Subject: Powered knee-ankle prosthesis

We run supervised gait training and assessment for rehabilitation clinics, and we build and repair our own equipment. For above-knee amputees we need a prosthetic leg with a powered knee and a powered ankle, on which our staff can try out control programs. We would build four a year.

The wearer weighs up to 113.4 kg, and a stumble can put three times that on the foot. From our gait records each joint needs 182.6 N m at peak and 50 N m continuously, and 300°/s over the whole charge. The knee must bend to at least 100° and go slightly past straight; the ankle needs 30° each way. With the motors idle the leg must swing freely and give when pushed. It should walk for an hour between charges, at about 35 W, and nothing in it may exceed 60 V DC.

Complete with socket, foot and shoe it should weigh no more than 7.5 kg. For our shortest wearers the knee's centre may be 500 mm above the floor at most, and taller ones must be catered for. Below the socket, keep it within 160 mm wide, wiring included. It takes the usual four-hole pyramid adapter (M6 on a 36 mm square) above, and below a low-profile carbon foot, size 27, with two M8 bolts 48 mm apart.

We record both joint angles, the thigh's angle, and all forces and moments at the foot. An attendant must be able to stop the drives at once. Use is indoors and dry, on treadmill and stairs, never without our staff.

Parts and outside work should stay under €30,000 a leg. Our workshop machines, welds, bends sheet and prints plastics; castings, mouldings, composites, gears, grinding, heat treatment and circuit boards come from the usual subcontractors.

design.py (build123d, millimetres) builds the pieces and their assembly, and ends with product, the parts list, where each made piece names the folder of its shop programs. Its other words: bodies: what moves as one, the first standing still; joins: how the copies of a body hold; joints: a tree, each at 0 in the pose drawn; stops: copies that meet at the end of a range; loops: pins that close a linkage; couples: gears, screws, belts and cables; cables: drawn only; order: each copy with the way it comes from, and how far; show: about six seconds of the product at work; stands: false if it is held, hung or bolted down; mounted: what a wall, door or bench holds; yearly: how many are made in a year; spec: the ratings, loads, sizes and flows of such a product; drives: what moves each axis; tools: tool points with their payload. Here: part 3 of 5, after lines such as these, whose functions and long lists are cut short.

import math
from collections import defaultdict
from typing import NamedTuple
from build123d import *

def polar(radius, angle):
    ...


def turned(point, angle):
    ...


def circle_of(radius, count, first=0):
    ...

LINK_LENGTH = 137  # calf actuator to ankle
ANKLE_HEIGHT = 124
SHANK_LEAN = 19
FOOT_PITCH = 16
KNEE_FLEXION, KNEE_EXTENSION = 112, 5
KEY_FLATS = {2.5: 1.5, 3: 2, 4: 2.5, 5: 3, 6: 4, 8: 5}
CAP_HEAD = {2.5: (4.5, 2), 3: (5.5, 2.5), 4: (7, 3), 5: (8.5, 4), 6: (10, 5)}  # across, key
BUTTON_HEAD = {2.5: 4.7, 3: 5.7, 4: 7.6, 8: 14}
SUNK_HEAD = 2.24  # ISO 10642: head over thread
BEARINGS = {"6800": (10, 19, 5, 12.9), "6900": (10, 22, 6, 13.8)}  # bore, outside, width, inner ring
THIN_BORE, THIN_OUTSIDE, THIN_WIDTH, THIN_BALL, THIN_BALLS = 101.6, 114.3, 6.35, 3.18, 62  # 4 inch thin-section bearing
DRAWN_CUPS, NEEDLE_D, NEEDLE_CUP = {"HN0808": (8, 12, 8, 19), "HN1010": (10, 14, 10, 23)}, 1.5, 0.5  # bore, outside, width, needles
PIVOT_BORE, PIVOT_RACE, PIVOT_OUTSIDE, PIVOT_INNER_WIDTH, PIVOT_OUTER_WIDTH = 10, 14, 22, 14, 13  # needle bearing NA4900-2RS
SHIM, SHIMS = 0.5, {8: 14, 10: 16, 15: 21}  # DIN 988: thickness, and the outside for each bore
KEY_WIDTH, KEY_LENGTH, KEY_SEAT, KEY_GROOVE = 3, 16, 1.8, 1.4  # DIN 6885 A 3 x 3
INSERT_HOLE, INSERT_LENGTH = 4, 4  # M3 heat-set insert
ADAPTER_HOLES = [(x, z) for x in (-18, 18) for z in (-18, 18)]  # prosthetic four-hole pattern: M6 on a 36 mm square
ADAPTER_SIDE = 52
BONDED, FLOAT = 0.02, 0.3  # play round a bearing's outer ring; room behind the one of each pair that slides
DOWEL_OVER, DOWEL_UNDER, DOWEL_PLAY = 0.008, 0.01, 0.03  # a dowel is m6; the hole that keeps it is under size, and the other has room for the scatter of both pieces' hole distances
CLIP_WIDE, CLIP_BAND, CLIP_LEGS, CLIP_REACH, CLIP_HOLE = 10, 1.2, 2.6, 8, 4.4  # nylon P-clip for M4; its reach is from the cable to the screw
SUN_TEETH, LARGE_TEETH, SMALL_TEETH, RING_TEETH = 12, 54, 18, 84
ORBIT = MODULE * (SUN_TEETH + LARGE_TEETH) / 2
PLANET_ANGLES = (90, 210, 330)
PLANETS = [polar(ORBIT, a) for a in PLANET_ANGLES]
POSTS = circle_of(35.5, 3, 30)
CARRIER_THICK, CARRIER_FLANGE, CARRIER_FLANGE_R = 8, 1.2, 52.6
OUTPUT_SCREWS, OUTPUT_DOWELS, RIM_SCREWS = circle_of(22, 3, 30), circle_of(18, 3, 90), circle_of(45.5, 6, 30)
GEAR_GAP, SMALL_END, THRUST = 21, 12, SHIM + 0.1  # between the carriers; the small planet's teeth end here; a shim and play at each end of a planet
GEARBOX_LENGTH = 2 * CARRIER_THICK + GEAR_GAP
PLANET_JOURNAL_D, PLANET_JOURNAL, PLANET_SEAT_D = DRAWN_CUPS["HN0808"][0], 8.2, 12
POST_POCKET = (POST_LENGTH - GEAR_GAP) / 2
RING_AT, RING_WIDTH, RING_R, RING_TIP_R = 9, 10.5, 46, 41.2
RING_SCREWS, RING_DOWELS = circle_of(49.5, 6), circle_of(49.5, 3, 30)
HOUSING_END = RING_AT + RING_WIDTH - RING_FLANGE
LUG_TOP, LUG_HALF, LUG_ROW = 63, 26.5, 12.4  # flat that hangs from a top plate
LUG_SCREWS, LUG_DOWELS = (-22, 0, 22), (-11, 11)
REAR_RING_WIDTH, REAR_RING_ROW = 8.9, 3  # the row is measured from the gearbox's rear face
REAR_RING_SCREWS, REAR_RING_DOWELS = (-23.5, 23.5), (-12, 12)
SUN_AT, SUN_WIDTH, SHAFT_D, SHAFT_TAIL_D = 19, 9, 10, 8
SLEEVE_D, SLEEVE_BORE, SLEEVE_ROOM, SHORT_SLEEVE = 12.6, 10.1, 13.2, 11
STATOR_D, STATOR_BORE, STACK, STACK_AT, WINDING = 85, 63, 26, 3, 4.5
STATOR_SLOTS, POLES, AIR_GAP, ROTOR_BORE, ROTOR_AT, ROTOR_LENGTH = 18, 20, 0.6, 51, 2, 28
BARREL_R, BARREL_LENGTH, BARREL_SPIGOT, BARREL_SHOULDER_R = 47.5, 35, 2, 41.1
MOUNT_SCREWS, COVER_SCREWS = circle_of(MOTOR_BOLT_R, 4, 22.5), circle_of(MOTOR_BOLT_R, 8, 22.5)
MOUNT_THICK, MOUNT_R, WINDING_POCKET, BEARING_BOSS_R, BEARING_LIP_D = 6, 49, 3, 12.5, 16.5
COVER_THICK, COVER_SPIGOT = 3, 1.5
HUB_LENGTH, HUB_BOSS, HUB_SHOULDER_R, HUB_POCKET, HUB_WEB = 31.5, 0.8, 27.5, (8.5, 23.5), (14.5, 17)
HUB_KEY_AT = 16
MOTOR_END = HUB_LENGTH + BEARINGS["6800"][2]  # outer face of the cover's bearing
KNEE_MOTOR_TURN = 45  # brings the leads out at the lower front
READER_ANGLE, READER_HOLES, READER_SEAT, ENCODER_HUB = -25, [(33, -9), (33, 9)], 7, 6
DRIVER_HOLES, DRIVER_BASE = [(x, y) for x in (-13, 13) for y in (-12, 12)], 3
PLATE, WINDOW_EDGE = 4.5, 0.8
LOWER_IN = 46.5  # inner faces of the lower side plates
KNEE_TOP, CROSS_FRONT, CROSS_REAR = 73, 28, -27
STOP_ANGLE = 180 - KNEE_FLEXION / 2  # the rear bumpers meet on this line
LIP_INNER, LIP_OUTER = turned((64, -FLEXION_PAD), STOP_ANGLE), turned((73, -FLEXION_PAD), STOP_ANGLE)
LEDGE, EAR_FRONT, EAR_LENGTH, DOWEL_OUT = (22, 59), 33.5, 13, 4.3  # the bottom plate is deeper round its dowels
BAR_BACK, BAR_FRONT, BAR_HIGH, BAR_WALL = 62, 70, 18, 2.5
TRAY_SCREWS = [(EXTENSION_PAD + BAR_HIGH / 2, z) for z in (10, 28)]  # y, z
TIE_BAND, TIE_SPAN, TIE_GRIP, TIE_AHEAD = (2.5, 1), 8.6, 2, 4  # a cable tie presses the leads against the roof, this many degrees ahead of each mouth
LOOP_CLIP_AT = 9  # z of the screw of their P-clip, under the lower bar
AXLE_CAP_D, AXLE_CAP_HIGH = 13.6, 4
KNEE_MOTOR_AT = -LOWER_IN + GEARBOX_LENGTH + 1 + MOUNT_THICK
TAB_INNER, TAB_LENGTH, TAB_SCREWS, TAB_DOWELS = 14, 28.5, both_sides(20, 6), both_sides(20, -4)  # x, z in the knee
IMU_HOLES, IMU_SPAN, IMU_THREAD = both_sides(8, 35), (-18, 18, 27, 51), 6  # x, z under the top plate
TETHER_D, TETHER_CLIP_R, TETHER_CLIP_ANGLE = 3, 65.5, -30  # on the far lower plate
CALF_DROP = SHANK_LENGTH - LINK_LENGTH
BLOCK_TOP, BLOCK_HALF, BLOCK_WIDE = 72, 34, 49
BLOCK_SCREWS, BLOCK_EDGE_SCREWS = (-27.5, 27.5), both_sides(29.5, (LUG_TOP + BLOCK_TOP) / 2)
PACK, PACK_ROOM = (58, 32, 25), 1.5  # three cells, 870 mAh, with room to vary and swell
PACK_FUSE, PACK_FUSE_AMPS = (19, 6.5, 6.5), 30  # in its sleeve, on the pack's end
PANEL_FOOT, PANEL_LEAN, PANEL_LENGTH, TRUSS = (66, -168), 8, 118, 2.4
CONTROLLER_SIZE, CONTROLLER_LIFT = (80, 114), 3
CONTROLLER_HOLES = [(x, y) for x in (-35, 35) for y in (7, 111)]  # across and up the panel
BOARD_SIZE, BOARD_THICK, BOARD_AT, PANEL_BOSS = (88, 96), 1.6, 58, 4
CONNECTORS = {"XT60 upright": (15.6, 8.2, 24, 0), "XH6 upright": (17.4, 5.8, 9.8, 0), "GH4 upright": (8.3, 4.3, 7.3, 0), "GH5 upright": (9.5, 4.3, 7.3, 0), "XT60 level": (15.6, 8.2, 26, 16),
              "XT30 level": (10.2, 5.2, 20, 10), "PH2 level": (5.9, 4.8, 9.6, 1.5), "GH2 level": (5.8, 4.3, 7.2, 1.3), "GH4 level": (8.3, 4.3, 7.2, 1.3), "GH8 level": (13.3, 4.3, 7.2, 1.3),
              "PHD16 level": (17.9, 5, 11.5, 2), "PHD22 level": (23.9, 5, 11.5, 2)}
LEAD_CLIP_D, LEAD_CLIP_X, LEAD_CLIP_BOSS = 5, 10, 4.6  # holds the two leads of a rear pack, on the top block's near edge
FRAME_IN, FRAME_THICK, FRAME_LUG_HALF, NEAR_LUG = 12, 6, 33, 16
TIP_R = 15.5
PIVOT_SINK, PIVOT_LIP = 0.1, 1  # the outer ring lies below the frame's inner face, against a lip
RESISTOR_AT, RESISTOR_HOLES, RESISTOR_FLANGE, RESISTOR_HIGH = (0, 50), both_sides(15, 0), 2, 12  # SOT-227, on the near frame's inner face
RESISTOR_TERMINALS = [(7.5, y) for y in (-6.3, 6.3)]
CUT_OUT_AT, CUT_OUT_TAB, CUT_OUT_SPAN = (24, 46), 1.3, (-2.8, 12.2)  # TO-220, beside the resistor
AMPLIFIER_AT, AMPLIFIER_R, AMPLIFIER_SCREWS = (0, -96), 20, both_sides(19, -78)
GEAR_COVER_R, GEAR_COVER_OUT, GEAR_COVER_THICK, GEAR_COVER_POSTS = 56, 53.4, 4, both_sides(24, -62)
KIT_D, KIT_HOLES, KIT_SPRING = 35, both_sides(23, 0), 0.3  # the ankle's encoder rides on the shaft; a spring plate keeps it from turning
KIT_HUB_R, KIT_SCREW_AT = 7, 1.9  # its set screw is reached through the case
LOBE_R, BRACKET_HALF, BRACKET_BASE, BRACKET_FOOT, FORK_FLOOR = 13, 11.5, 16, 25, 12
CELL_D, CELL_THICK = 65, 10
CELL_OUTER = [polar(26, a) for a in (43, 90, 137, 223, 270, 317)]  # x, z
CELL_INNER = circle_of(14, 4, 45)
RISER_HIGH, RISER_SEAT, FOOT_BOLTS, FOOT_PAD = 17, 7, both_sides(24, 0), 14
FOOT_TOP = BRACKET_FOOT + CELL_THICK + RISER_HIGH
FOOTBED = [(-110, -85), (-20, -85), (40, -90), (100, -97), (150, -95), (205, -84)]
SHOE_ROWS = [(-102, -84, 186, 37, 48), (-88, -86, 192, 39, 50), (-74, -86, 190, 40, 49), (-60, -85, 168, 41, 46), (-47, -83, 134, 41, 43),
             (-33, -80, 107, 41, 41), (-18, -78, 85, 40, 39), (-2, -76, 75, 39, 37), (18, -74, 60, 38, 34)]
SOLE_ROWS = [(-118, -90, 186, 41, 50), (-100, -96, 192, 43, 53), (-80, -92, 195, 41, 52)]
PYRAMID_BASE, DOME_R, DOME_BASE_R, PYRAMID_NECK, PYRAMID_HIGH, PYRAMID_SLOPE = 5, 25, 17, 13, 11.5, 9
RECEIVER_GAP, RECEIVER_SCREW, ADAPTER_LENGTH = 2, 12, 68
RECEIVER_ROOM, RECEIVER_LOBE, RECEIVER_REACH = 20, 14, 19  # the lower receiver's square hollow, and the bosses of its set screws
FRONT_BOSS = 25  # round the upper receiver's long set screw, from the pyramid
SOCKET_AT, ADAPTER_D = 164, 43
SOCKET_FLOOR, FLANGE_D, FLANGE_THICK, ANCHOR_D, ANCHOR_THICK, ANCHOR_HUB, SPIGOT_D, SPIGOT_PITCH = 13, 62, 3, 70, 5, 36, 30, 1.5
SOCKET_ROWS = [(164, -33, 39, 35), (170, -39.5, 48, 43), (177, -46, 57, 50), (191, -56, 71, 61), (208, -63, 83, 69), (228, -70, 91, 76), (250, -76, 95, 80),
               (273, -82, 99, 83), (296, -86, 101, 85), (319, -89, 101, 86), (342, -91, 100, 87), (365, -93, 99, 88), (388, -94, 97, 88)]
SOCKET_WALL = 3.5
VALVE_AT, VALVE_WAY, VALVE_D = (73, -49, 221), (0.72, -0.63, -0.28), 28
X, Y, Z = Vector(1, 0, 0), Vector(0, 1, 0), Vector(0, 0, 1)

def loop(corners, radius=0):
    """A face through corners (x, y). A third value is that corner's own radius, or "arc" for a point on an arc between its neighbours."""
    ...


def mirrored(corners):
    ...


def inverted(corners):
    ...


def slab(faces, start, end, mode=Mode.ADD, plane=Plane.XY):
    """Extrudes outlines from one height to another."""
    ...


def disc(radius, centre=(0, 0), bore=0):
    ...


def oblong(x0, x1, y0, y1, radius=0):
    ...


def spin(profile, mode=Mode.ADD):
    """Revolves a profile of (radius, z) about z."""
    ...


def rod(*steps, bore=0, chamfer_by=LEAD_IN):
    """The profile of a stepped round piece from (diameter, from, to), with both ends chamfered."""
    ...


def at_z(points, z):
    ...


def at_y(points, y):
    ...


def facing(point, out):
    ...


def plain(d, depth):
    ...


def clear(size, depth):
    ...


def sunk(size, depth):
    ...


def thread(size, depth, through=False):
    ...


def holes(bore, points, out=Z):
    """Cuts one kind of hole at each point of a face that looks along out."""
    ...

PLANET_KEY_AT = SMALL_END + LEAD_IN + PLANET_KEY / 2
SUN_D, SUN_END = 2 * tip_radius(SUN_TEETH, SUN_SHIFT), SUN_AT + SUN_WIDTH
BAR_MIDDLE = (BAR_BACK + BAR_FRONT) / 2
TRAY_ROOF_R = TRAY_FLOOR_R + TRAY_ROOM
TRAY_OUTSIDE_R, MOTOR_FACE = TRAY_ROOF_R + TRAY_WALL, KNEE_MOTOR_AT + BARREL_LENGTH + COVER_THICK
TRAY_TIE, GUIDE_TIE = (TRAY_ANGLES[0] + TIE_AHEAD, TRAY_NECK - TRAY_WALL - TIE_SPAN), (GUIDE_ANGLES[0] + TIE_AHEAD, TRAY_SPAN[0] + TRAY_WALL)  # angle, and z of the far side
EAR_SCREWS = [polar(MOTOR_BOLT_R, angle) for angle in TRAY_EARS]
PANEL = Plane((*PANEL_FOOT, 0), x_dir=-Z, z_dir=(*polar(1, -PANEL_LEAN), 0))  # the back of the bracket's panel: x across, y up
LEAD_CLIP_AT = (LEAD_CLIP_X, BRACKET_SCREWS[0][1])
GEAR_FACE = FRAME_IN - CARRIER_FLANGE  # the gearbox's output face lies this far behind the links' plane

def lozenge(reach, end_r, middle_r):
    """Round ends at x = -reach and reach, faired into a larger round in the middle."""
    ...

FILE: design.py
def make_calf_gear_cover():
    """Holds the spring plate of the ankle's encoder; z = 0 is its outer face, and its two posts stand on the far frame."""
    post = GEAR_COVER_OUT - FRAME_IN - FRAME_THICK
    side = [(GEAR_COVER_POSTS[1][0] + 4, GEAR_COVER_POSTS[1][1] - 4, 3.9), (*polar(GEAR_COVER_R, -57), 4), (GEAR_COVER_R, 0, "arc"), (BLOCK_HALF, math.sqrt(GEAR_COVER_R ** 2 - BLOCK_HALF ** 2), 4), (BLOCK_HALF, BLOCK_TOP, 3)]
    with BuildPart() as cover:
        slab(loop(side + mirrored(side)), 0, GEAR_COVER_OUT - BLOCK_WIDE - TRUSS)
        slab([disc(GEAR_COVER_R, bore=GEAR_COVER_R - 2), disc(28)], 0, GEAR_COVER_THICK)
        slab([disc(3.8, p) for p in GEAR_COVER_POSTS], 0, post)
        holes(plain(KIT_D + 2, GEAR_COVER_THICK), [(0, 0, 0)], -Z)
        holes(plain(INSERT_HOLE, GEAR_COVER_THICK), at_z(KIT_HOLES, 0), -Z)
        holes(clear(3, post), at_z(GEAR_COVER_POSTS + BLOCK_EDGE_SCREWS, 0), -Z)
    return cover.part


AMPLIFIER_BOARD, AMPLIFIER_HIGH, AMPLIFIER_EAR, AMPLIFIER_WALL = 3, 10.2, 4, 1.2
CELL_LEAD_D, CELL_LEAD_AT, CELL_LEAD_SQUEEZE = 2, 5, 0.25  # the load cell's fine-stranded lead, and its height over the far frame
CELL_GRIP, CELL_GRIP_LONG = (15, 12.5 - LINK_LENGTH), 5
CELL_GRIP_PLACE = Pos(*CELL_GRIP) * Rot(0, 0, -15)  # the lead leaves along its x


def make_amplifier_cover():
    """Its ledge holds the amplifier's rim on the far frame. Its tail runs on over the ankle's bearing, and pinches the load cell's lead in a slot close to that axis."""
    (_, middle), rim, roof, slot = AMPLIFIER_AT, AMPLIFIER_R + 2, AMPLIFIER_HIGH - 1.6, (CELL_LEAD_D - CELL_LEAD_SQUEEZE) / 2
    lean = -math.degrees(math.asin((rim - TIP_R) / (middle + LINK_LENGTH)))

    def pear(inset):
        side = [(x, y + centre) for (x, y), centre in ((polar(TIP_R - inset, lean), -LINK_LENGTH), (polar(rim - inset, lean), middle))]
        return loop([*side, (0, middle + rim - inset, "arc"), *mirrored(side), (0, inset - LINK_LENGTH - TIP_R, "arc")])

    with BuildPart() as cover:
        slab(pear(0), 0, AMPLIFIER_HIGH)
        slab([disc(5, p) for p in AMPLIFIER_SCREWS], 0, AMPLIFIER_HIGH)
        slab(disc(AMPLIFIER_R + 0.2, AMPLIFIER_AT), 0, AMPLIFIER_BOARD, Mode.SUBTRACT)
        slab(disc(AMPLIFIER_R - 1, AMPLIFIER_AT), 0, roof, Mode.SUBTRACT)
        tail = pear(AMPLIFIER_WALL) & oblong(-rim, rim, -2 * LINK_LENGTH, middle - AMPLIFIER_R)
        slab((tail - disc(rim, AMPLIFIER_AT) - CELL_GRIP_PLACE * oblong(-CELL_GRIP_LONG / 2, rim, -3.5, rim)).face(), 0, roof, Mode.SUBTRACT)
        slab(CELL_GRIP_PLACE * oblong(-CELL_GRIP_LONG, CELL_GRIP_LONG, -slot, slot), 0, CELL_LEAD_AT + slot, Mode.SUBTRACT)
        slab([oblong(-rim - 1, 0, middle - 2.5, middle + 2.5), oblong(-3, 8, middle - rim - 1, middle)], 0, roof, Mode.SUBTRACT)  # cable ways
        holes(plain(AXLE_CAP_D + 1.4, AMPLIFIER_HIGH), [(0, -LINK_LENGTH, AMPLIFIER_HIGH)])
        holes(clear(3, AMPLIFIER_HIGH), at_z(AMPLIFIER_SCREWS, AMPLIFIER_HIGH))
        holes(plain(6.2, AMPLIFIER_HIGH - AMPLIFIER_EAR), at_z(AMPLIFIER_SCREWS, AMPLIFIER_HIGH))
    return cover.part


# ================================================================ socket; its z runs up the thigh from the knee
ANCHOR_AT = SOCKET_AT + FLANGE_THICK + SOCKET_FLOOR
VALVE_FACE = Plane(Vector(VALVE_AT) + Vector(VALVE_WAY) * 2, z_dir=VALVE_WAY)


def hexagon(flats):
    return loop(circle_of(flats / math.sqrt(3), 6))


def socket_loft(rows):
    """A loft through ovals."""
    return Solid.make_loft([Wire([Edge.make_spline([((back + front) / 2 + x * (front - back) / 2, y * half, z) for x, y in circle_of(1, 12, 180)], periodic=True, parameters=list(range(13)))])
                            for z, back, front, half in rows])

def make_socket():
    wall = SOCKET_WALL
    room = [(ANCHOR_AT, -39, 49, 43), (186, -46.5, 60, 52), (194, -52.5, 68, 57.5)] + [(z + 1, back + wall, front - wall, half - wall) for z, back, front, half in SOCKET_ROWS[4:]]
    with BuildPart() as socket:
        add(socket_loft(SOCKET_ROWS))
        slab(disc(21), -8, 0, plane=VALVE_FACE)
        add(socket_loft(room), mode=Mode.SUBTRACT)
        slab(loop([(-110, 352), (0, 376, "arc"), (110, 378), (110, 400), (-110, 400)]), -100, 100, Mode.SUBTRACT, Plane.XZ)  # the brim
        holes(plain(FLANGE_D + 0.3, FLANGE_THICK), [(0, 0, SOCKET_AT)], -Z)
        slab(hexagon(ANCHOR_HUB + 0.3), SOCKET_AT, ANCHOR_AT + 1, Mode.SUBTRACT)
        holes(plain(VALVE_D + 0.2, 14), [VALVE_FACE.origin], VALVE_FACE.z_dir)
    return socket.part


# ================================================================ bought parts
def screw(head, d, length, flats, top, deep):
    with BuildPart() as part:
        spin([(0, -length), (0.4 * d, -length), (d / 2, 0.1 * d - length), *head, (0, top)])
        with BuildSketch(Plane.XY.offset(top)):
            RegularPolygon(flats / 2, 6, major_radius=False)
        extrude(amount=-deep, mode=Mode.SUBTRACT)
    return part.part


def make_countersunk_screw(d, length):
    r = SUNK_HEAD * d / 2
    return screw([(d / 2, d / 2 - r), (r, 0)], d, length, KEY_FLATS[d], 0, 0.44 * d)


def make_cap_screw(d, length):
    across, flats = CAP_HEAD[d]
    return screw([(d / 2, 0), (across / 2, 0), (across / 2, 0.9 * d), (0.45 * across, d)], d, length, flats, d, 0.55 * d)


def make_button_screw(d, length):
    r, high = BUTTON_HEAD[d] / 2, 0.55 * d
    return screw([(d / 2, 0), (r, 0), (r, 0.15 * high), (0.78 * r, 0.65 * high, "arc"), (0.42 * r, high)], d, length, KEY_FLATS[d], high, 0.6 * high)


def make_set_screw(d, length):
    return screw([(d / 2, 0)], d, length, d / 2, 0, 0.49 * d)


def make_dowel(d, length):
    with BuildPart() as dowel:
        spin(rod((d + DOWEL_OVER, 0, length), chamfer_by=0.1 * d))
    return dowel.part


def make_ring(outside, bore, start, end):
    """Washers, spacers and inserts."""
    with BuildPart() as ring:
        slab(disc(outside / 2, bore=bore / 2), start, end)
    return ring.part


def make_shim(bore):
    return make_ring(SHIMS[bore], bore + 0.05, 0, SHIM)


def make_key(length):
    with BuildPart() as key:
        with BuildSketch():
            SlotOverall(length, KEY_WIDTH)
        extrude(amount=KEY_WIDTH)
    return key.part


def make_cable_tie():
    """Drawn tight round a roof of the knee's cable channel and the leads under it; x runs out from the knee's axis, y along it."""
    (wide, thick), inner, outer = TIE_BAND, TRAY_ROOF_R - TIE_GRIP, TRAY_OUTSIDE_R
    with BuildPart() as tie:
        slab(oblong(inner - thick, outer + thick, -thick, TIE_SPAN + thick, thick), -wide / 2, wide / 2)
        slab(oblong(inner, outer, 0, TIE_SPAN), -wide / 2, wide / 2, Mode.SUBTRACT)
        slab(oblong(outer, outer + 3.5, 2, 6.5), -2.2, 2.2)
    return tie.part


def make_p_clip(d):
    """Its loop lies along y over the origin, and its legs run along x; z = 0 is its foot."""
    r, bend, hole = (d + CLIP_BAND) / 2, 1 + CLIP_BAND / 2, d / 2 + CLIP_REACH
    centre, upper, end = r + CLIP_BAND / 2, CLIP_LEGS - CLIP_BAND / 2, hole + CLIP_WIDE / 2
    fall = math.degrees(math.asin((centre - upper - bend) / (r + bend)))
    knee = polar(r + bend, fall)[0]
    with BuildPart() as clip:
        with BuildLine(Plane.XZ) as path:
            Line((end, CLIP_BAND / 2), (0, CLIP_BAND / 2))
            CenterArc((0, centre), r, -90, -270 - fall)
            CenterArc((knee, upper + bend), bend, 180 - fall, 90 + fall)
            Line((knee, upper), (end, upper))
        with BuildSketch(Plane((end, 0, CLIP_BAND / 2), x_dir=Y, z_dir=-X)):
            Rectangle(CLIP_WIDE, CLIP_BAND)
        sweep(path=path.line)
        holes(plain(CLIP_HOLE, CLIP_LEGS), [(hole, 0, CLIP_LEGS)])
        fillet(clip.edges().filter_by(Axis.Z).group_by(Axis.X)[-1], 0.4 * CLIP_WIDE)
    return clip.part


def make_inner_ring(size):
    bore, _, width, shoulder = BEARINGS[size]
    return make_ring(shoulder, bore, 0, width)


def make_outer_ring(size):
    _, outside, width, shoulder = BEARINGS[size]
    with BuildPart() as ring:
        spin(rod((outside, 0, width), bore=shoulder + 0.4))
    return ring.part


BALL_CIRCLE = (THIN_BORE + THIN_OUTSIDE) / 2


def thin_ring(bore, outside):
    with BuildPart() as ring:
        with BuildSketch(Plane.XZ):
            with Locations(((bore + outside) / 4, THIN_WIDTH / 2)):
                Rectangle((outside - bore) / 2, THIN_WIDTH)
            chamfer(vertices(), 0.04 * THIN_WIDTH)
            with Locations((BALL_CIRCLE / 2, THIN_WIDTH / 2)):
                Circle(THIN_BALL * 0.52, mode=Mode.SUBTRACT)
        revolve(axis=Axis.Z)
    return ring.part


def make_thin_outer_ring():
    return thin_ring(BALL_CIRCLE + 0.6 * THIN_BALL, THIN_OUTSIDE)


def make_thin_inner_ring():
    return thin_ring(THIN_BORE, BALL_CIRCLE - 0.6 * THIN_BALL)


def make_thin_balls():
    with BuildPart() as balls:
        with BuildSketch(Plane.XZ):  # the cage
            with Locations((BALL_CIRCLE / 2, THIN_WIDTH / 2 + THIN_BALL * 0.2)):
                Rectangle(THIN_BALL * 0.35, THIN_BALL * 0.8)
        revolve(axis=Axis.Z)
        with Locations((0, 0, THIN_WIDTH / 2)):
            with PolarLocations(BALL_CIRCLE / 2, THIN_BALLS):
                Sphere(THIN_BALL / 2)
    return balls.part


def make_needle_cup(size):
    bore, outside, width, _ = DRAWN_CUPS[size]
    with BuildPart() as cup:
        Cylinder(outside / 2, width)
        fillet(cup.edges().filter_by(GeomType.CIRCLE), 0.8 * NEEDLE_CUP)
        Cylinder(outside / 2 - NEEDLE_CUP, width - 2 * NEEDLE_CUP, mode=Mode.SUBTRACT)
        Cylinder(bore / 2 + 0.2 * NEEDLE_D, width, mode=Mode.SUBTRACT)
    return cup.part


def make_needles(size):
    bore, _, width, count = DRAWN_CUPS[size]
    middle, length = (bore + NEEDLE_D) / 2, width - 2 * NEEDLE_CUP - 0.2
    with BuildPart() as needles:
        slab(disc(middle + 0.2, bore=middle - 0.2), -length / 2, length / 2)
        with PolarLocations(middle, count):
            Cylinder(NEEDLE_D / 2 - 0.01, length)
    return needles.part


def make_pivot_outer_ring():
    with BuildPart() as ring:
        spin(rod((PIVOT_OUTSIDE, 0, PIVOT_OUTER_WIDTH), bore=PIVOT_RACE + 0.04))
    return ring.part


def make_swivel_ring(radius, width, ball):
    """A ring of the spherical plain bearing, between a cylinder (its bore or its outside) and the ball's surface."""
    end = math.sqrt(ball ** 2 - width ** 2 / 4)
    with BuildPart() as ring:
        spin([(radius, 0), (end, 0), (ball, width / 2, "arc"), (end, width), (radius, width)])
    return ring.part


def make_brake_resistor():
    """z = 0 is its cooling face."""
    with BuildPart() as resistor:
        slab(oblong(-19, 19, -12.7, 12.7, 6), 0, RESISTOR_FLANGE)
        slab(oblong(-15.8, 15.8, -12.7, 12.7, 3), RESISTOR_FLANGE, RESISTOR_HIGH)
        slab([disc(4.2, p) for p in RESISTOR_HOLES], RESISTOR_FLANGE, RESISTOR_HIGH, Mode.SUBTRACT)
        slab([disc(3, p) for p in RESISTOR_TERMINALS], RESISTOR_HIGH, RESISTOR_HIGH + 2.4)
        holes(plain(4.2, RESISTOR_FLANGE), at_z(RESISTOR_HOLES, RESISTOR_FLANGE))
    return resistor.part


def make_thermal_cut_out():
    """z = 0 is its sensing face; the origin is its screw hole."""
    with BuildPart() as switch:
        slab(oblong(*CUT_OUT_SPAN, -5, 5), 0, CUT_OUT_TAB)
        slab(oblong(3.4, CUT_OUT_SPAN[1], -5, 5), CUT_OUT_TAB, 4.5)
        holes(plain(3.6, CUT_OUT_TAB), [(0, 0, CUT_OUT_TAB)])
    return switch.part


def make_stator():
    with BuildPart() as stack:
        slab(disc(STATOR_D / 2, bore=STATOR_BORE / 2), 0, STACK)
        with Locations((0, 0, STACK / 2)):
            with PolarLocations(STATOR_BORE / 2, STATOR_SLOTS):
                Box(2.4, 1.2, STACK, mode=Mode.SUBTRACT)  # slot mouths
    return stack.part


WINDING_R = STATOR_D / 2 - 2.7


def make_windings():
    inner = STATOR_BORE / 2 + 1.3
    with BuildPart() as windings:
        for start, way in ((0, -1), (STACK, 1)):
            end = start + way * WINDING
            spin([(inner, start), (WINDING_R, start), (WINDING_R, end - way), (WINDING_R - 1, end), (inner + 1, end), (inner, end - way)])
            with Locations((0, 0, end)):
                with PolarLocations((inner + WINDING_R) / 2, STATOR_SLOTS):
                    Box(10, 1, 1.5 * WINDING, mode=Mode.SUBTRACT)  # between the coils
    return windings.part


def make_rotor():
    outer = STATOR_BORE / 2 - AIR_GAP
    with BuildPart() as rotor:
        slab(disc(outer, bore=ROTOR_BORE / 2), 0, ROTOR_LENGTH)
        with Locations((0, 0, ROTOR_LENGTH / 2)):
            with PolarLocations(outer, POLES):
                Box(6, 0.5, ROTOR_LENGTH, mode=Mode.SUBTRACT)  # between the magnets
    return rotor.part


def make_knee_encoder_disc():
    """A 2 inch disc on a hub; z = 0 lies on the motor's bearing."""
    with BuildPart() as wheel:
        spin([(SHAFT_D / 2, 0), (SLEEVE_D / 2, 0), (SLEEVE_D / 2, 2), (9, 2), (9, ENCODER_HUB - 0.6), (25.4, ENCODER_HUB - 0.6), (25.4, ENCODER_HUB), (SHAFT_D / 2, ENCODER_HUB)])
    return wheel.part


def make_knee_encoder_reader():
    """z = 0 lies on the motor's end cover."""
    with BuildPart() as reader:
        slab(oblong(19, 39, -13, 13, 2), 0, 9.6)
        slab(disc(26.2), 3.3, 5.1, Mode.SUBTRACT)
        holes(clear(2.5, 9.6), at_z(READER_HOLES, 9.6))
        holes(plain(5, 9.6 - READER_SEAT), at_z(READER_HOLES, 9.6))
    return reader.part


def make_ankle_encoder_case():
    """z = 0 lies on the gear cover."""
    with BuildPart() as case:
        spin(rod((KIT_D, -6.5, 4.5), bore=SHAFT_TAIL_D + 1, chamfer_by=1))
        slab(lozenge(KIT_HOLES[1][0], 3.5, 14), 0, KIT_SPRING)
        slab(disc(14.5), -5.3, 3.9, Mode.SUBTRACT)
        slab(oblong(-7, 7, 14, 21), 0, 4.5)  # its socket
        holes(clear(3, KIT_SPRING), at_z(KIT_HOLES, KIT_SPRING))
        holes(plain(3.1, 4), [(0, -KIT_D / 2, KIT_SCREW_AT)], -Y)
    return case.part


def make_ankle_encoder_disc():
    with BuildPart() as wheel:
        slab(disc(KIT_HUB_R, bore=SHAFT_TAIL_D / 2), -4.8, 3.6)
        slab(disc(13.5, bore=KIT_HUB_R), -1.6, -1)
        holes(thread(3, KIT_HUB_R, True), [(0, -KIT_HUB_R, KIT_SCREW_AT)], -Y)
    return wheel.part


def make_driver_base():
    with BuildPart() as base:
        slab(oblong(-17.5, 17.5, -15, 15, 1), 0, DRIVER_BASE)
        holes(clear(2.5, DRIVER_BASE), at_z(DRIVER_HOLES, DRIVER_BASE))
    return base.part


def make_driver_boards():
    with BuildPart() as boards:
        slab(oblong(-17.5, 17.5, -15, 15), DRIVER_BASE, 7)
        slab(oblong(-17.5, 29.5, -15, 15), 7, 8.6)
        slab([oblong(21, 29.5, -14, 14), oblong(-17.5, -12, -8, 8), oblong(-8, 8, -14.5, -9.5), oblong(-8, 8, 9.5, 14.5)], 8.6, 13)  # power terminals, feedback and command sockets
        slab(oblong(-8, 9, -7, 7), 8.6, 11)
        slab([oblong(x - 4.5, x + 4.5, y - 3, y + 3) for x, y in DRIVER_HOLES], DRIVER_BASE, 13, Mode.SUBTRACT)
    return boards.part


def make_thigh_sensor():
    """Its x and y are the knee's x and z; it hangs along +z."""
    with BuildPart() as sensor:
        slab(oblong(*IMU_SPAN, 2), 0, 11)
        holes(thread(2.5, IMU_THREAD), at_z(IMU_HOLES, 0), -Z)
    return sensor.part


def make_controller_board():
    wide, long = CONTROLLER_SIZE
    with BuildPart() as board:
        slab(oblong(-wide / 2, wide / 2, 2, 2 + long, 3), 0, BOARD_THICK)
        holes(plain(3.2, BOARD_THICK), at_z(CONTROLLER_HOLES, BOARD_THICK))
    return board.part


def make_controller_parts():
    """Two 34-way headers, the long header, sockets and chips."""
    top, edge = BOARD_THICK, CONTROLLER_SIZE[0] / 2
    with BuildPart() as parts:
        slab([oblong(edge - 9, edge, 12, 56), oblong(edge - 9, edge, 62, 106)], top, top + 9.5)
        slab([oblong(edge - 7.5, edge - 1.5, 14, 54), oblong(edge - 7.5, edge - 1.5, 64, 104)], top + 3, top + 9.5, Mode.SUBTRACT)
        slab([oblong(-edge, 6 - edge, 12, 82), oblong(-edge, 10 - edge, 86, 94), oblong(-edge, 10 - edge, 97, 105), oblong(12, 28, 2, 16), oblong(-4, 6, 2, 14), oblong(8, 26, 102, 116)], top, top + 8)
        slab([oblong(edge - 13, edge - 9, y - 0.3, y + 0.3) for middle in (34, 84) for y in (middle + 2.54 * k for k in range(-8, 9))], top, top + 5)  # their rows of pins
        slab([oblong(2.5 - edge, 3.5 - edge, y - 0.5, y + 0.5) for y in (47 + 2.54 * k for k in range(-12, 13))], top + 5, top + 8, Mode.SUBTRACT)
        slab(oblong(13, 27, -38, 2, 2), top + 1, top + 7)  # a memory stick
        slab([oblong(-10, 8, 48, 66), oblong(12, 22, 76, 86), oblong(-22, -12, 78, 92), oblong(-8, 12, 28, 38)], top, top + 2)
    return parts.part


def make_battery():
    with BuildPart() as pack:
        Box(*PACK)
        fillet(pack.edges().filter_by(Axis.X), 3)
    return pack.part


def make_pack_fuse():
    """z = 0 lies on the pack. The cap at -x is soldered to the pack's plus tab, the one at +x to the red lead."""
    with BuildPart() as fuse:
        Box(*PACK_FUSE, align=(Align.CENTER, Align.CENTER, Align.MIN))
        fillet(fuse.edges().filter_by(Axis.X), 1)
    return fuse.part


def make_connector(kind):
    """Socket and plug, mated; the leads leave along z, and two cut corners key it."""
    wide, thick, long, _ = CONNECTORS[kind]
    key = thick / 4
    with BuildPart() as pair:
        slab(loop([(-wide / 2, -thick / 2), (wide / 2 - key, -thick / 2), (wide / 2, key - thick / 2), (wide / 2, thick / 2 - key), (wide / 2 - key, thick / 2), (-wide / 2, thick / 2)]), 0, long)
        slab(oblong(-wide, wide, -thick, thick) - oblong(0.4 - wide / 2, wide / 2 - 0.4, -thick / 2, thick / 2 - 0.4), 2 * long / 3, 2 * long / 3 + 0.4, Mode.SUBTRACT)  # where they part
    return pair.part


def make_stop_switch():
    """A hand-held pendant; its cable enters at z = 0."""
    with BuildPart() as pendant:
        spin([(0, 0), (3, 0), (4.5, 12), (9, 14, 2), (9, 44, 2), (5, 44), (5, 47), (10, 47), (10, 51, 3), (0, 52)])
    return pendant.part


def make_amplifier():
    with BuildPart() as amplifier:
        slab(disc(AMPLIFIER_R), 0, AMPLIFIER_BOARD)
        slab([oblong(-5, 5, -5, 5), *(oblong(x - 2.5, x + 2.5, y - 2, y + 2) for x, y in circle_of(12.5, 6, 30) if y > -12)], AMPLIFIER_BOARD, AMPLIFIER_BOARD + 1.8)
        slab([oblong(-3, 3, -15, -10.5), oblong(-17.5, -13, -3, 3)], AMPLIFIER_BOARD, AMPLIFIER_BOARD + 4)
    return amplifier.part


def make_load_cell():
    """z = 0 is its underside."""
    with BuildPart() as cell:
        spin(rod((CELL_D, 0, CELL_THICK), bore=10, chamfer_by=0.5))
        slab(oblong(-CELL_D / 2 - 5, -CELL_D / 2 + 2, -6, 6), 1, CELL_THICK - 1)  # its socket
        holes(thread(5, CELL_THICK, True), at_z(CELL_OUTER, CELL_THICK))
        holes(thread(6, CELL_THICK, True), at_z(CELL_INNER, 0), -Z)
    return cell.part


DOME_CENTRE = -math.sqrt(DOME_R ** 2 - DOME_BASE_R ** 2)
NECK_AT = 5.5


def pyramid(base):
    """Dome and pyramid of the usual prosthetic adapter, standing on z = base."""
    spin([(0, base), (DOME_BASE_R, base), (polar(DOME_R, 70)[0], base + DOME_CENTRE + polar(DOME_R, 70)[1], "arc"), (0, base + DOME_CENTRE + DOME_R)])
    with BuildSketch(Plane.XY.offset(base + NECK_AT), mode=Mode.PRIVATE) as neck:
        Rectangle(PYRAMID_NECK, PYRAMID_NECK)
    extrude(neck.sketch, amount=PYRAMID_HIGH, taper=-PYRAMID_SLOPE)


def make_pyramid():
    with BuildPart() as adapter:
        slab(oblong(-ADAPTER_SIDE / 2, ADAPTER_SIDE / 2, -ADAPTER_SIDE / 2, ADAPTER_SIDE / 2, 7), 0, PYRAMID_BASE)
        pyramid(PYRAMID_BASE)
        holes(sunk(6, PYRAMID_BASE), at_z(ADAPTER_HOLES, PYRAMID_BASE))
    return adapter.part


ADAPTER_HIGH = SOCKET_AT - KNEE_TOP - PYRAMID_BASE - ADAPTER_LENGTH
FLANGE_END = -ADAPTER_HIGH - FLANGE_THICK
SPIGOT_END = FLANGE_END - SOCKET_FLOOR - ANCHOR_THICK


def make_socket_adapter():
    """Its pyramid points along +z, away from the socket."""
    with BuildPart() as adapter:
        spin(rod((SPIGOT_D, SPIGOT_END, FLANGE_END), (FLANGE_D, FLANGE_END, -ADAPTER_HIGH), (ADAPTER_D, -ADAPTER_HIGH, -8), (ADAPTER_D - 3, -8, -6.5), (ADAPTER_D, -6.5, 0), chamfer_by=1))
        pyramid(0)
    return adapter.part


def make_socket_anchor():
    """A threaded plate; its hub keys it in the socket's floor and seats on the adapter's flange."""
    with BuildPart() as anchor:
        spin(rod((ANCHOR_D, 0, ANCHOR_THICK), chamfer_by=1))
        slab(hexagon(ANCHOR_HUB), -SOCKET_FLOOR, 0)
        slab(disc(SPIGOT_D / 2), -SOCKET_FLOOR, ANCHOR_THICK, Mode.SUBTRACT)
    return anchor.part


def receiver_screws(upper):
    """Where each of a receiver's four set screws meets its pyramid, and the way outward along it."""
    reach = PYRAMID_NECK / 2 + (RECEIVER_SCREW - NECK_AT) * math.tan(math.radians(PYRAMID_SLOPE))
    flat, tilt = polar(1, PYRAMID_SLOPE)
    return [(Vector(*polar(reach, a), ADAPTER_LENGTH - RECEIVER_SCREW if upper else RECEIVER_SCREW), Vector(*polar(flat, a), tilt if upper else -tilt)) for a in (0, 90, 180, 270)]


def make_double_adapter():
    """A pyramid receiver at each end; z = 0 is the base of the knee's dome."""
    low, high = RECEIVER_GAP, ADAPTER_LENGTH - RECEIVER_GAP
    with BuildPart() as adapter:
        spin([(0, low), (16, low), (17, low + 1), (17, 22), (16.4, 22.5), (17, 23), (17, 45), (22.5, 48, 2), (23.5, 57, "arc"), (22, high, 2), (12, high), (12, 20), (0, 20)])
        for tip, way in receiver_screws(False):
            slab(disc(RECEIVER_LOBE / 2), 0, RECEIVER_REACH - math.hypot(tip.X, tip.Y), plane=Plane(tip, z_dir=way))
        tip, way = receiver_screws(True)[0]
        slab(disc(RECEIVER_LOBE / 2 - 1), 8, FRONT_BOSS, plane=Plane(tip, z_dir=way))
        slab(oblong(-RECEIVER_ROOM / 2, RECEIVER_ROOM / 2, -RECEIVER_ROOM / 2, RECEIVER_ROOM / 2, 3), 0, 20, Mode.SUBTRACT)
        with Locations((0, 0, DOME_CENTRE), (0, 0, ADAPTER_LENGTH - DOME_CENTRE)):
            Sphere(DOME_R, mode=Mode.SUBTRACT)
        for tip, way in receiver_screws(False) + receiver_screws(True):
            holes(thread(8, FRONT_BOSS, True), [tip + way * FRONT_BOSS], way)
    return adapter.part


def make_valve():
    with BuildPart() as valve:
        spin([(0, -6), (VALVE_D / 2, -6), (VALVE_D / 2, 0), (18, 0), (18, 1.5), (16.5, 2.5), (12, 2.5), (12, 7, 2), (5, 7), (5, 8.5, 1), (0, 8.5)])
    return valve.part


# Foot, shell and shoe have x forward and z up, from the ankle.
def side_view(top, bottom):
    """All that lies between two smooth lines of (x, z), across the whole foot."""
    upper, lower = (Edge.make_spline([Vector(x, 70, z) for x, z in line]) if len(line) > 2 else Edge.make_line(*((x, 70, z) for x, z in line)) for line in (top, bottom))
    return Solid.extrude(Face(Wire([upper, Edge.make_line(upper @ 1, lower @ 1), lower, Edge.make_line(lower @ 0, upper @ 0)])), (0, -140, 0))


def footprint(z, back, front, heel, ball):
    long = front - back
    half = [(back + 0.3 * heel, 0.7 * heel), (back + 1.1 * heel, heel), (back + 0.45 * long, (heel + ball) / 2), (front - 0.3 * long, ball), (front - 0.1 * long, 0.76 * ball), (front - 0.02 * long, 0.36 * ball)]
    points = [(back, 0), *half, (front, 0), *inverted(half)]
    return Wire([Edge.make_spline([Vector(x, y, z) for x, y in points], periodic=True, parameters=[0, 1.2, 2.6, 4.6, 6.8, 8.6, 9.7, 10.6, 11.5, 12.6, 14.4, 16.6, 18.6, 20, 21.2])])


def last(rows, inset=0.0):
    """A loft through footprints, set in by inset; the instep slopes, so its front goes in further."""
    return Solid.make_loft([footprint(z, back + inset, front - inset * (2.2 if -70 < z < -20 else 1.3), heel - inset, ball - inset) for z, back, front, heel, ball in rows])


FOOT_UNDERSIDE = [(-34, -FOOT_TOP - FOOT_PAD), (34, -FOOT_TOP - FOOT_PAD), (70, -73, "arc"), (105, -83), (135, -87, "arc"), (166, -84), (166, -81), (135, -83, "arc"), (105, -78), (70, -67, "arc"), (34, -60), (-34, -60), (-50, -61.5, "arc"), (-64, -65), (-64, -69), (-50, -66.8, "arc")]


def make_carbon_foot():
    """A sole leaf with a shorter spring leaf on it."""
    with BuildPart() as foot:
        slab(loop(FOOT_UNDERSIDE), -40, 40, plane=Plane.XZ)
        extrude(Face(footprint(-95, -63, 165, 25, 33)), amount=50, dir=Z, mode=Mode.INTERSECT)
        slab(loop([(-34, -FOOT_TOP), (34, -FOOT_TOP), (70, -61.5, "arc"), (105, -74.5), (135, -81), (135, -84), (105, -80), (70, -69, "arc"), (34, -62), (-34, -62)]), -19, 19, plane=Plane.XZ)
        holes(clear(8, FOOT_PAD), at_z(FOOT_BOLTS, -FOOT_TOP))
    return foot.part


SHOE_WALL, LACE, LACE_ROWS = 3, 1.6, (0, 17, 34, 51, 68)
VAMP_SEAM, SEAM_WIDE = [(100, -18), (88, -52, "arc"), (122, -100)], 2.5  # x, z; it runs down each side from the lacing
BOW_AT, BOW_LOOP, BOW_SPREAD, BOW_LEAN = (73.5, 3), (17, 7), 32, 52  # the knot's x and z; a loop's half length and half width
HEEL_LIP = [(-70, -42), (-58, -60), (-58, -62.9), (-70, -66.2)]  # the shell's lip snaps over the carbon foot's heel
INSTEP = Plane((72, 0, 2), x_dir=(polar(1, -48)[0], 0, polar(1, -48)[1]), z_dir=(polar(1, 42)[0], 0, polar(1, 42)[1]))


def make_foot_shell():
    with BuildPart() as shell:
        add(last(SHOE_ROWS, SHOE_WALL + 0.2))
        add(side_view([(-110, -20), (-45, -24), (0, -27), (60, -24), (205, -24)], FOOTBED), mode=Mode.INTERSECT)
        room = Solid.extrude(Face(footprint(-95, -65, 167, 26, 34)), (0, 0, 80))
        add(room & Solid.extrude(Plane.XZ.offset(-50) * loop([(-70, -20), *HEEL_LIP, (-70, -69), (-64, -69), (-50, -66.8, "arc"), *FOOT_UNDERSIDE[:6], (170, -84), (170, -79), (135, -75), (70, -52), (50, -20)]), (0, -100, 0)), mode=Mode.SUBTRACT)
        slab(oblong(-48, 44, -33.5, 33.5, 30), -FOOT_TOP, 0, Mode.SUBTRACT)
        slab([disc(8, p) for p in FOOT_BOLTS], -FOOT_TOP - FOOT_PAD - 6, -FOOT_TOP, Mode.SUBTRACT)
    return shell.part


def make_shoe_upper():
    collar = [(-110, -8), (-74, -5), (-57, -3), (-42, -22), (-20, -17), (12, 0), (30, 9), (46, 10), (72, 3), (110, 3), (205, 3)]
    with BuildPart() as upper:
        add(last(SHOE_ROWS, -LACE))
        laces = [oblong(-2.5, 2.5, -22, 22).rotate(Axis.Z, lean).translate((along, 0, 0)) for along in LACE_ROWS for lean in (-20, 20)]
        lacing = extrude(INSTEP * Sketch(laces[0].fuse(*laces[1:]).faces()), amount=25, both=True, mode=Mode.PRIVATE)
        seam = loop([*VAMP_SEAM, *((x + SEAM_WIDE, *rest) for x, *rest in reversed(VAMP_SEAM))])
        add(lacing + [extrude(Plane.XZ.offset(side * 42) * seam, amount=18, both=True, mode=Mode.PRIVATE) for side in (-1, 1)], mode=Mode.INTERSECT)
        add(last(SHOE_ROWS))
        add(last([(SHOE_ROWS[0][0] - 1, *SHOE_ROWS[0][1:]), *SHOE_ROWS[1:-1], (SHOE_ROWS[-1][0] + 1, *SHOE_ROWS[-1][1:])], SHOE_WALL), mode=Mode.SUBTRACT)
        add(side_view(collar, FOOTBED), mode=Mode.INTERSECT)
        with BuildSketch(Location((BOW_AT[0], 0, BOW_AT[1])) * Rot(0, BOW_LEAN, 0)):
            Circle(5)
            with PolarLocations(BOW_LOOP[0], 2, -BOW_SPREAD, 2 * BOW_SPREAD, endpoint=True):
                Ellipse(*BOW_LOOP)
                Ellipse(BOW_LOOP[0] - 4, BOW_LOOP[1] - 3, mode=Mode.SUBTRACT)
        extrude(amount=LACE, both=True)
    return upper.part


def make_shoe_sole():
    """With four spring columns under the heel."""
    tread = [(-110, -92), (-91, -101), (-66, -110), (-32, -114), (0, -112), (22, -102), (53, -110), (93, -111), (129, -109), (159, -104), (182, -96), (205, -86)]
    with BuildPart() as sole:
        add(last(SOLE_ROWS))
        add(side_view(FOOTBED, tread), mode=Mode.INTERSECT)
        slab(loop([(-80, -90), (-74, -102.5), (-50, -107), (-2, -107), (2, -90)], 2), -60, 60, Mode.SUBTRACT, Plane.XZ)
        slab([disc(16, (x, y)) for x in (-58, -20) for y in (-20, 20)], -107.2, -89)
    return sole.part


# ================================================================ where each copy stands, in the order of assembly
ANKLE = Pos(0, 0, ANKLE_HEIGHT) * Rot(90, 0, 0)
CALF = ANKLE * Rot(0, 0, SHANK_LEAN) * Pos(0, LINK_LENGTH)
KNEE = CALF * Pos(0, CALF_DROP)  # the knee is straight, so this is the thigh's frame too
FOOT = ANKLE * Rot(0, 0, FOOT_PITCH)
CRANK_TURN = FOOT_PITCH - SHANK_LEAN
CRANK = CALF * Rot(0, 0, CRANK_TURN)
UPRIGHT, HANGING, FLIP = Rot(-90, 0, 0), Rot(90, 0, 0), Rot(0, 180, 0)  # turn a piece's z up the leg, down the leg, or to the far side
BOLT_AHEAD = Rot(0, 0, -90)  # turns a tube clamp's slit to the side, and its bolt's head to the front
KNEE_GEARBOX, ANKLE_GEARBOX = KNEE * Pos(0, 0, -LOWER_IN), CALF * Pos(0, 0, -GEAR_FACE) * FLIP
KNEE_MOTOR, ANKLE_MOTOR = KNEE * Pos(0, 0, KNEE_MOTOR_AT), CALF * Pos(0, 0, FRAME_IN + FRAME_THICK)
PANEL_PLACE = KNEE * Location(PANEL)
LOWER_BAR = KNEE * Rot(0, 0, -KNEE_EXTENSION) * Pos(0, -BAR_HIGH)
TETHER_CLIP = KNEE * Rot(0, 0, TETHER_CLIP_ANGLE) * Pos(TETHER_CLIP_R, 0, -LOWER_IN - PLATE) * Rot(180, 0, 0)
LEAD_CLIP, LOOP_CLIP = KNEE * Pos(*LEAD_CLIP_AT, BLOCK_WIDE + TRUSS + LEAD_CLIP_BOSS), LOWER_BAR * Location(Plane((BAR_MIDDLE, 0, LOOP_CLIP_AT), x_dir=-Z, z_dir=-Y))
SUN_PHASE = 180 / SUN_TEETH  # a gap of the sun faces each planet

PLACES, BODIES, JOINS = defaultdict(list), defaultdict(list), []


def spot(frame, *point):
    return [round(v, 3) for v in (frame * Pos(*point)).position]


def heading(frame, way):
    return [round(v, 6) for v in (frame * Pos(way)).position - frame.position]


def join(how, host, *copies):
    JOINS.extend([copy, host, how] for copy in copies)


class Group:
    """Pieces that are put together on the bench, step by step."""

    def __init__(self, name):
        self.name, self.steps = name, []

    def step(self, copies, frame, way, travel):
        self.steps.append({"put": copies, "from": heading(frame, way), "travel": travel} if self.steps else {"put": copies})

    def unit(self, parts, way=Z, travel=120):
        """One step for several (piece, body, place); way is taken in the first one's place."""
        copies = []
        for piece, body, place in parts:
            PLACES[piece].append(place)
            copies.append(f"{piece}-{len(PLACES[piece])}")
            BODIES[body].append(copies[-1])
        self.step(copies, parts[0][2], way, travel)
        return copies

    def by_path(self, *moves):
        """The last step takes several straight moves, from its place outward."""
        self.steps[-1] = {"put": self.steps[-1]["put"], "path": list(moves)}

    def put(self, piece, body, place, way=Z, travel=120):
        return self.unit([(piece, body, place)], way, travel)[0]

    def fit(self, piece, body, frame, points, out=Z, travel=50):
        """Screws and other small parts, at points of a face that looks along out."""
        return self.unit([(piece, body, frame * facing(p, out)) for p in points], Z, travel)

    def dowels(self, d, length, host, body, frame, points, out, sunk_by):
        copies = self.fit(f"Dowel {d}x{length}", body, frame, [Vector(p) - out * sunk_by for p in points], out)
        join("press", host, *copies)

    def bearing(self, size, place, host, outer_body, inner_body, way=Z):
        """Bonds a ball bearing into its host with retaining compound, and gives its inner ring. Without a host its outer ring slides in its seat."""
        outer, inner = self.unit([(f"Bearing {size} outer ring", outer_body, place), (f"Bearing {size} inner ring", inner_body, place)], way)
        if host:
            join("glue", host, outer)
        return inner

    def thin_bearing(self, place, host, outer_body, inner_body, way):
        """As a ball bearing."""
        outer, _, inner = self.unit([("Carrier bearing outer ring", outer_body, place), ("Carrier bearing balls", outer_body, place), ("Carrier bearing inner ring", inner_body, place)], way)
        if host:
            join("glue", host, outer)
        return inner

    def needle_bearing(self, kind, place, host, body, way=Z):
        cup, _ = self.unit([(f"{kind} bearing {part}", body, place) for part in ("cup", "needles")], way)
        join("press", host, cup)

    def pivot_bearing(self, frame, side):
        """One of the ankle's bearings, bonded into its frame, with the shim that takes side loads on its outer ring."""
        place = CALF * facing((0, -LINK_LENGTH, side * BRACKET_HALF), Z * side)
        outer, _ = self.unit([("Ankle bearing outer ring", "shank", place * Pos(0, 0, FRAME_IN + PIVOT_SINK - BRACKET_HALF)), ("Ankle bearing inner ring", "foot", place)], -Z)
        join("glue", frame, outer)
        self.put("Shim 15", "foot", place, -Z)

    def mount(self, group, frame, way=Z, travel=160):
        self.steps.append({"group": group.name, "steps": group.steps})
        later = any("put" in step for step in self.steps)
        self.steps.append({"put": ["@" + group.name], **({"from": heading(frame, way), "travel": travel} if later else {})})


def key_place(frame, shaft, z):
    return frame * Location(Plane((shaft / 2 - KEY_SEAT, 0, z), x_dir=Z, z_dir=X))


def planet_place(carrier, angle, turn):
    return carrier * Pos(*polar(ORBIT, angle)) * Rot(0, 0, angle - turn * RING_TEETH / SMALL_TEETH)

def gearbox(joint, frame, turn, housing_piece, fixed, moving, sun=None):
    """The 22:1 stage with its carrier turned by turn, and with the sun if that must go in before the planets; gives the group, its housing and the inner ring of its central bearing."""
    box, carrier = Group(f"{joint} gearbox"), frame * Rot(0, 0, turn)
    housing = box.put(housing_piece, fixed, frame)
    box.dowels(3, 8, housing, fixed, frame, at_z(RING_DOWELS, HOUSING_END), Z, 5)
    box.put("Ring gear", fixed, frame * Pos(0, 0, RING_AT))
    box.fit("Countersunk screw M3x10", fixed, frame, at_z(RING_SCREWS, RING_AT + RING_WIDTH))
    output_ring = box.thin_bearing(frame * Pos(0, 0, CARRIER_FLANGE), housing, fixed, moving, -Z)

    output = Group(f"{joint} output carrier")
    plate = output.put("Output carrier", moving, carrier)
    for p in PLANETS:
        output.needle_bearing("Needle", carrier * Pos(*p, CARRIER_THICK / 2), plate, moving)
    host, sunk_by = (plate, FLOAT) if joint == "knee" else (None, 0)
    centre_ring = output.bearing("6800", carrier * Pos(0, 0, CARRIER_THICK - BEARINGS["6800"][2] - sunk_by), host, moving, f"{joint} rotor")
    output.dowels(5, 8 if joint == "knee" else 10, plate, moving, carrier, at_z(OUTPUT_DOWELS, 0), -Z, 4.2 if joint == "knee" else 5)
    output.fit("Post", moving, carrier, at_z(POSTS, CARRIER_THICK - POST_POCKET))
    output.fit("Countersunk screw M4x12", moving, carrier, at_z(POSTS, 0), -Z)
    box.mount(output, frame, -Z)
    join("glue", plate, output_ring)
    if sun:
        box.mount(sun, frame)

    for k, angle in enumerate(PLANET_ANGLES):
        body, place = f"{joint} planet {k + 1}", planet_place(carrier, angle, turn) * Pos(0, 0, CARRIER_THICK)
        pair = Group(body)
        small = pair.put("Small planet", body, place)
        pair.put("Planet key", body, key_place(place, PLANET_SEAT_D, PLANET_KEY_AT))
        join("press", small, pair.put("Large planet", body, place * Pos(0, 0, SMALL_END)))
        pair.put("Shim 8", body, place * Pos(0, 0, THRUST - SHIM), -Z)
        pair.put("Shim 8", body, place * Pos(0, 0, GEAR_GAP - THRUST))
        box.mount(pair, frame)

    rear_face = frame * Pos(0, 0, GEARBOX_LENGTH)
    rear, plate_group = Group(f"{joint} rear bearing"), Group(f"{joint} rear carrier")
    plate = plate_group.put("Rear carrier", moving, rear_face * Rot(0, 0, turn) * FLIP)
    for p in PLANETS:
        plate_group.needle_bearing("Needle", carrier * Pos(*p, GEARBOX_LENGTH - CARRIER_THICK / 2), plate, moving, -Z)
    ring = rear.put("Rear ring", fixed, rear_face)
    rear.dowels(3, 8, ring, fixed, rear_face, [(x, LUG_TOP, -REAR_RING_ROW) for x in REAR_RING_DOWELS], Y, 4)
    join("glue", ring, rear.put("Gear guard", fixed, frame, -Z))
    join("glue", plate, rear.thin_bearing(rear_face * Pos(0, 0, -CARRIER_FLANGE - THIN_WIDTH), None, fixed, moving, Z))
    rear.mount(plate_group, frame)
    box.mount(rear, frame)
    box.fit("Countersunk screw M4x12", moving, carrier, at_z(POSTS, GEARBOX_LENGTH))
    box.dowels(4, 10, housing, fixed, frame, [(x, LUG_TOP, LUG_ROW) for x in LUG_DOWELS], Y, 5)
    return box, housing, centre_ring


def stator_group(joint, place, body):
    group = Group(f"{joint} stator")
    housing = group.put(f"{joint.title()} motor housing", body, place)
    stack, _ = group.unit([(piece, body, place * Pos(0, 0, STACK_AT)) for piece in ("Stator", "Stator windings")])
    join("glue", housing, stack)
    return group


def rotor_group(joint, place):
    group, body = Group(f"{joint} rotor"), f"{joint} rotor"
    hub = group.put("Rotor hub", body, place)
    join("glue", hub, group.put("Rotor", body, place * Pos(0, 0, ROTOR_AT)))
    return group


def cover_group(joint, place, body):
    """Gives the group and its bearing's inner ring."""
    group = Group(f"{joint} motor cover")
    cover = group.put("Motor cover", body, place * Pos(0, 0, BARREL_LENGTH))
    return group, group.bearing("6800", place * Pos(0, 0, HUB_LENGTH), cover, body, f"{joint} rotor", -Z)


def end_screw(group, shaft, body, place):
    """It turns both ways with the rotor, so thread-locker holds it."""
    group.put("Large washer M4", body, place)
    join("glue", shaft, group.put("Button screw M4x10", body, place * Pos(0, 0, 1)))


def p_clip(group, body, place, d, screw):
    """place is the screw's; the loop lies on its +x side."""
    group.put(f"P-clip {d}", body, place * Pos(CLIP_REACH + d / 2, 0) * Rot(0, 0, 180))
    group.put("Large washer M4", body, place * Pos(0, 0, CLIP_LEGS))
    group.put(f"Button screw M4x{screw}", body, place * Pos(0, 0, CLIP_LEGS + 1))


def driver(group, body, place):
    group.unit([("Driver base", body, place), ("Driver boards", body, place)])
    group.fit("Cap screw M2.5x8", body, place, at_z(DRIVER_HOLES, DRIVER_BASE))


def axle_cap(group, body, frame, z):
    out = Z if z > 0 else -Z
    group.fit("Axle cap", body, frame, [(0, 0, z)], out)
    group.fit("Countersunk screw M4x10", body, frame, [Vector(0, 0, z) + out * AXLE_CAP_HIGH], out)


def inserts(group, host, body, frame, points, out):
    join("press", host, *group.fit("Insert M3", body, frame, points, out))  # melted in with a hot iron, so that the plastic fills their knurls


def build_knee_motor():
    group, housing, spinning = Group("knee motor"), KNEE_MOTOR * Rot(0, 0, KNEE_MOTOR_TURN), Rot(0, 0, SUN_PHASE)
    mount = group.put("Knee motor mount", "thigh", KNEE_MOTOR * Pos(0, 0, -MOUNT_THICK))
    sun = Group("knee sun")
    shaft = sun.put("Knee sun shaft", "knee rotor", KNEE_GEARBOX * spinning)
    sun.put("Knee sleeve", "knee rotor", KNEE_GEARBOX * Pos(0, 0, SUN_END))
    group.mount(sun, KNEE, -Z)
    group.put("Key", "knee rotor", key_place(KNEE_MOTOR * spinning, SHAFT_D, HUB_KEY_AT), Z, 20)
    group.mount(rotor_group("knee", KNEE_MOTOR * spinning), KNEE)
    group.mount(stator_group("knee", housing, "thigh"), KNEE)
    group.fit("Countersunk screw M2.5x10", "thigh", housing, at_z(MOUNT_SCREWS, -MOUNT_THICK), -Z)
    cover, outer_ring = cover_group("knee", housing, "thigh")
    group.mount(cover, KNEE)
    join("press", shaft, outer_ring)
    face = housing * Pos(0, 0, BARREL_LENGTH + COVER_THICK)
    group.fit("Button screw M2.5x8", "thigh", face, at_z([p for p in COVER_SCREWS if min(math.dist(turned(p, KNEE_MOTOR_TURN), ear) for ear in EAR_SCREWS) > 1], 0))
    reader = face * Rot(0, 0, READER_ANGLE)
    group.unit([("Knee encoder reader", "thigh", reader), ("Knee encoder disc", "knee rotor", KNEE_MOTOR * Pos(0, 0, MOTOR_END))])
    group.fit("Cap screw M2.5x10", "thigh", reader, at_z(READER_HOLES, READER_SEAT))
    end_screw(group, shaft, "knee rotor", KNEE_MOTOR * Pos(0, 0, MOTOR_END + ENCODER_HUB))
    group.dowels(3, 8, mount, "thigh", KNEE, at_y(TAB_DOWELS, LUG_TOP), Y, 4)
    return group


def cross_plate(name, body, half, up, dowels, d, length):
    """The top plate (up = 1) or the bottom plate (-1), with its dowels and its bumper."""
    group = Group(name.lower())
    plate = group.put(name, body, KNEE)
    for side in (-1, 1):
        group.dowels(d, length, plate, body, KNEE, at_z(dowels, side * half), Z * side, length - DOWEL_OUT)
    middle = (Vector(LIP_INNER) + Vector(LIP_OUTER)) / 2
    out = polar(1, STOP_ANGLE + 90)
    pad = KNEE * Location(Plane((middle.X, up * middle.Y, 0), x_dir=(*polar(1, up * STOP_ANGLE), 0), z_dir=(out[0], up * out[1], 0)))
    join("glue", plate, group.put("Flexion bumper", body, pad))
    return group


def cable_tie(group, host, body, angle, z):
    join("tie", host, group.put("Cable tie", body, KNEE * Rot(0, 0, angle) * Pos(0, 0, z) * HANGING))
    group.steps[-1] = {"put": group.steps[-1]["put"], "in_place": "tied"}


def build_cable_tray():
    group = Group("cable tray")
    tray = group.put("Cable tray", "thigh", KNEE)
    inserts(group, tray, "thigh", KNEE, [(BAR_FRONT - BAR_WALL, y, z) for y, z in TRAY_SCREWS], X)
    cable_tie(group, tray, "thigh", *TRAY_TIE)
    return group
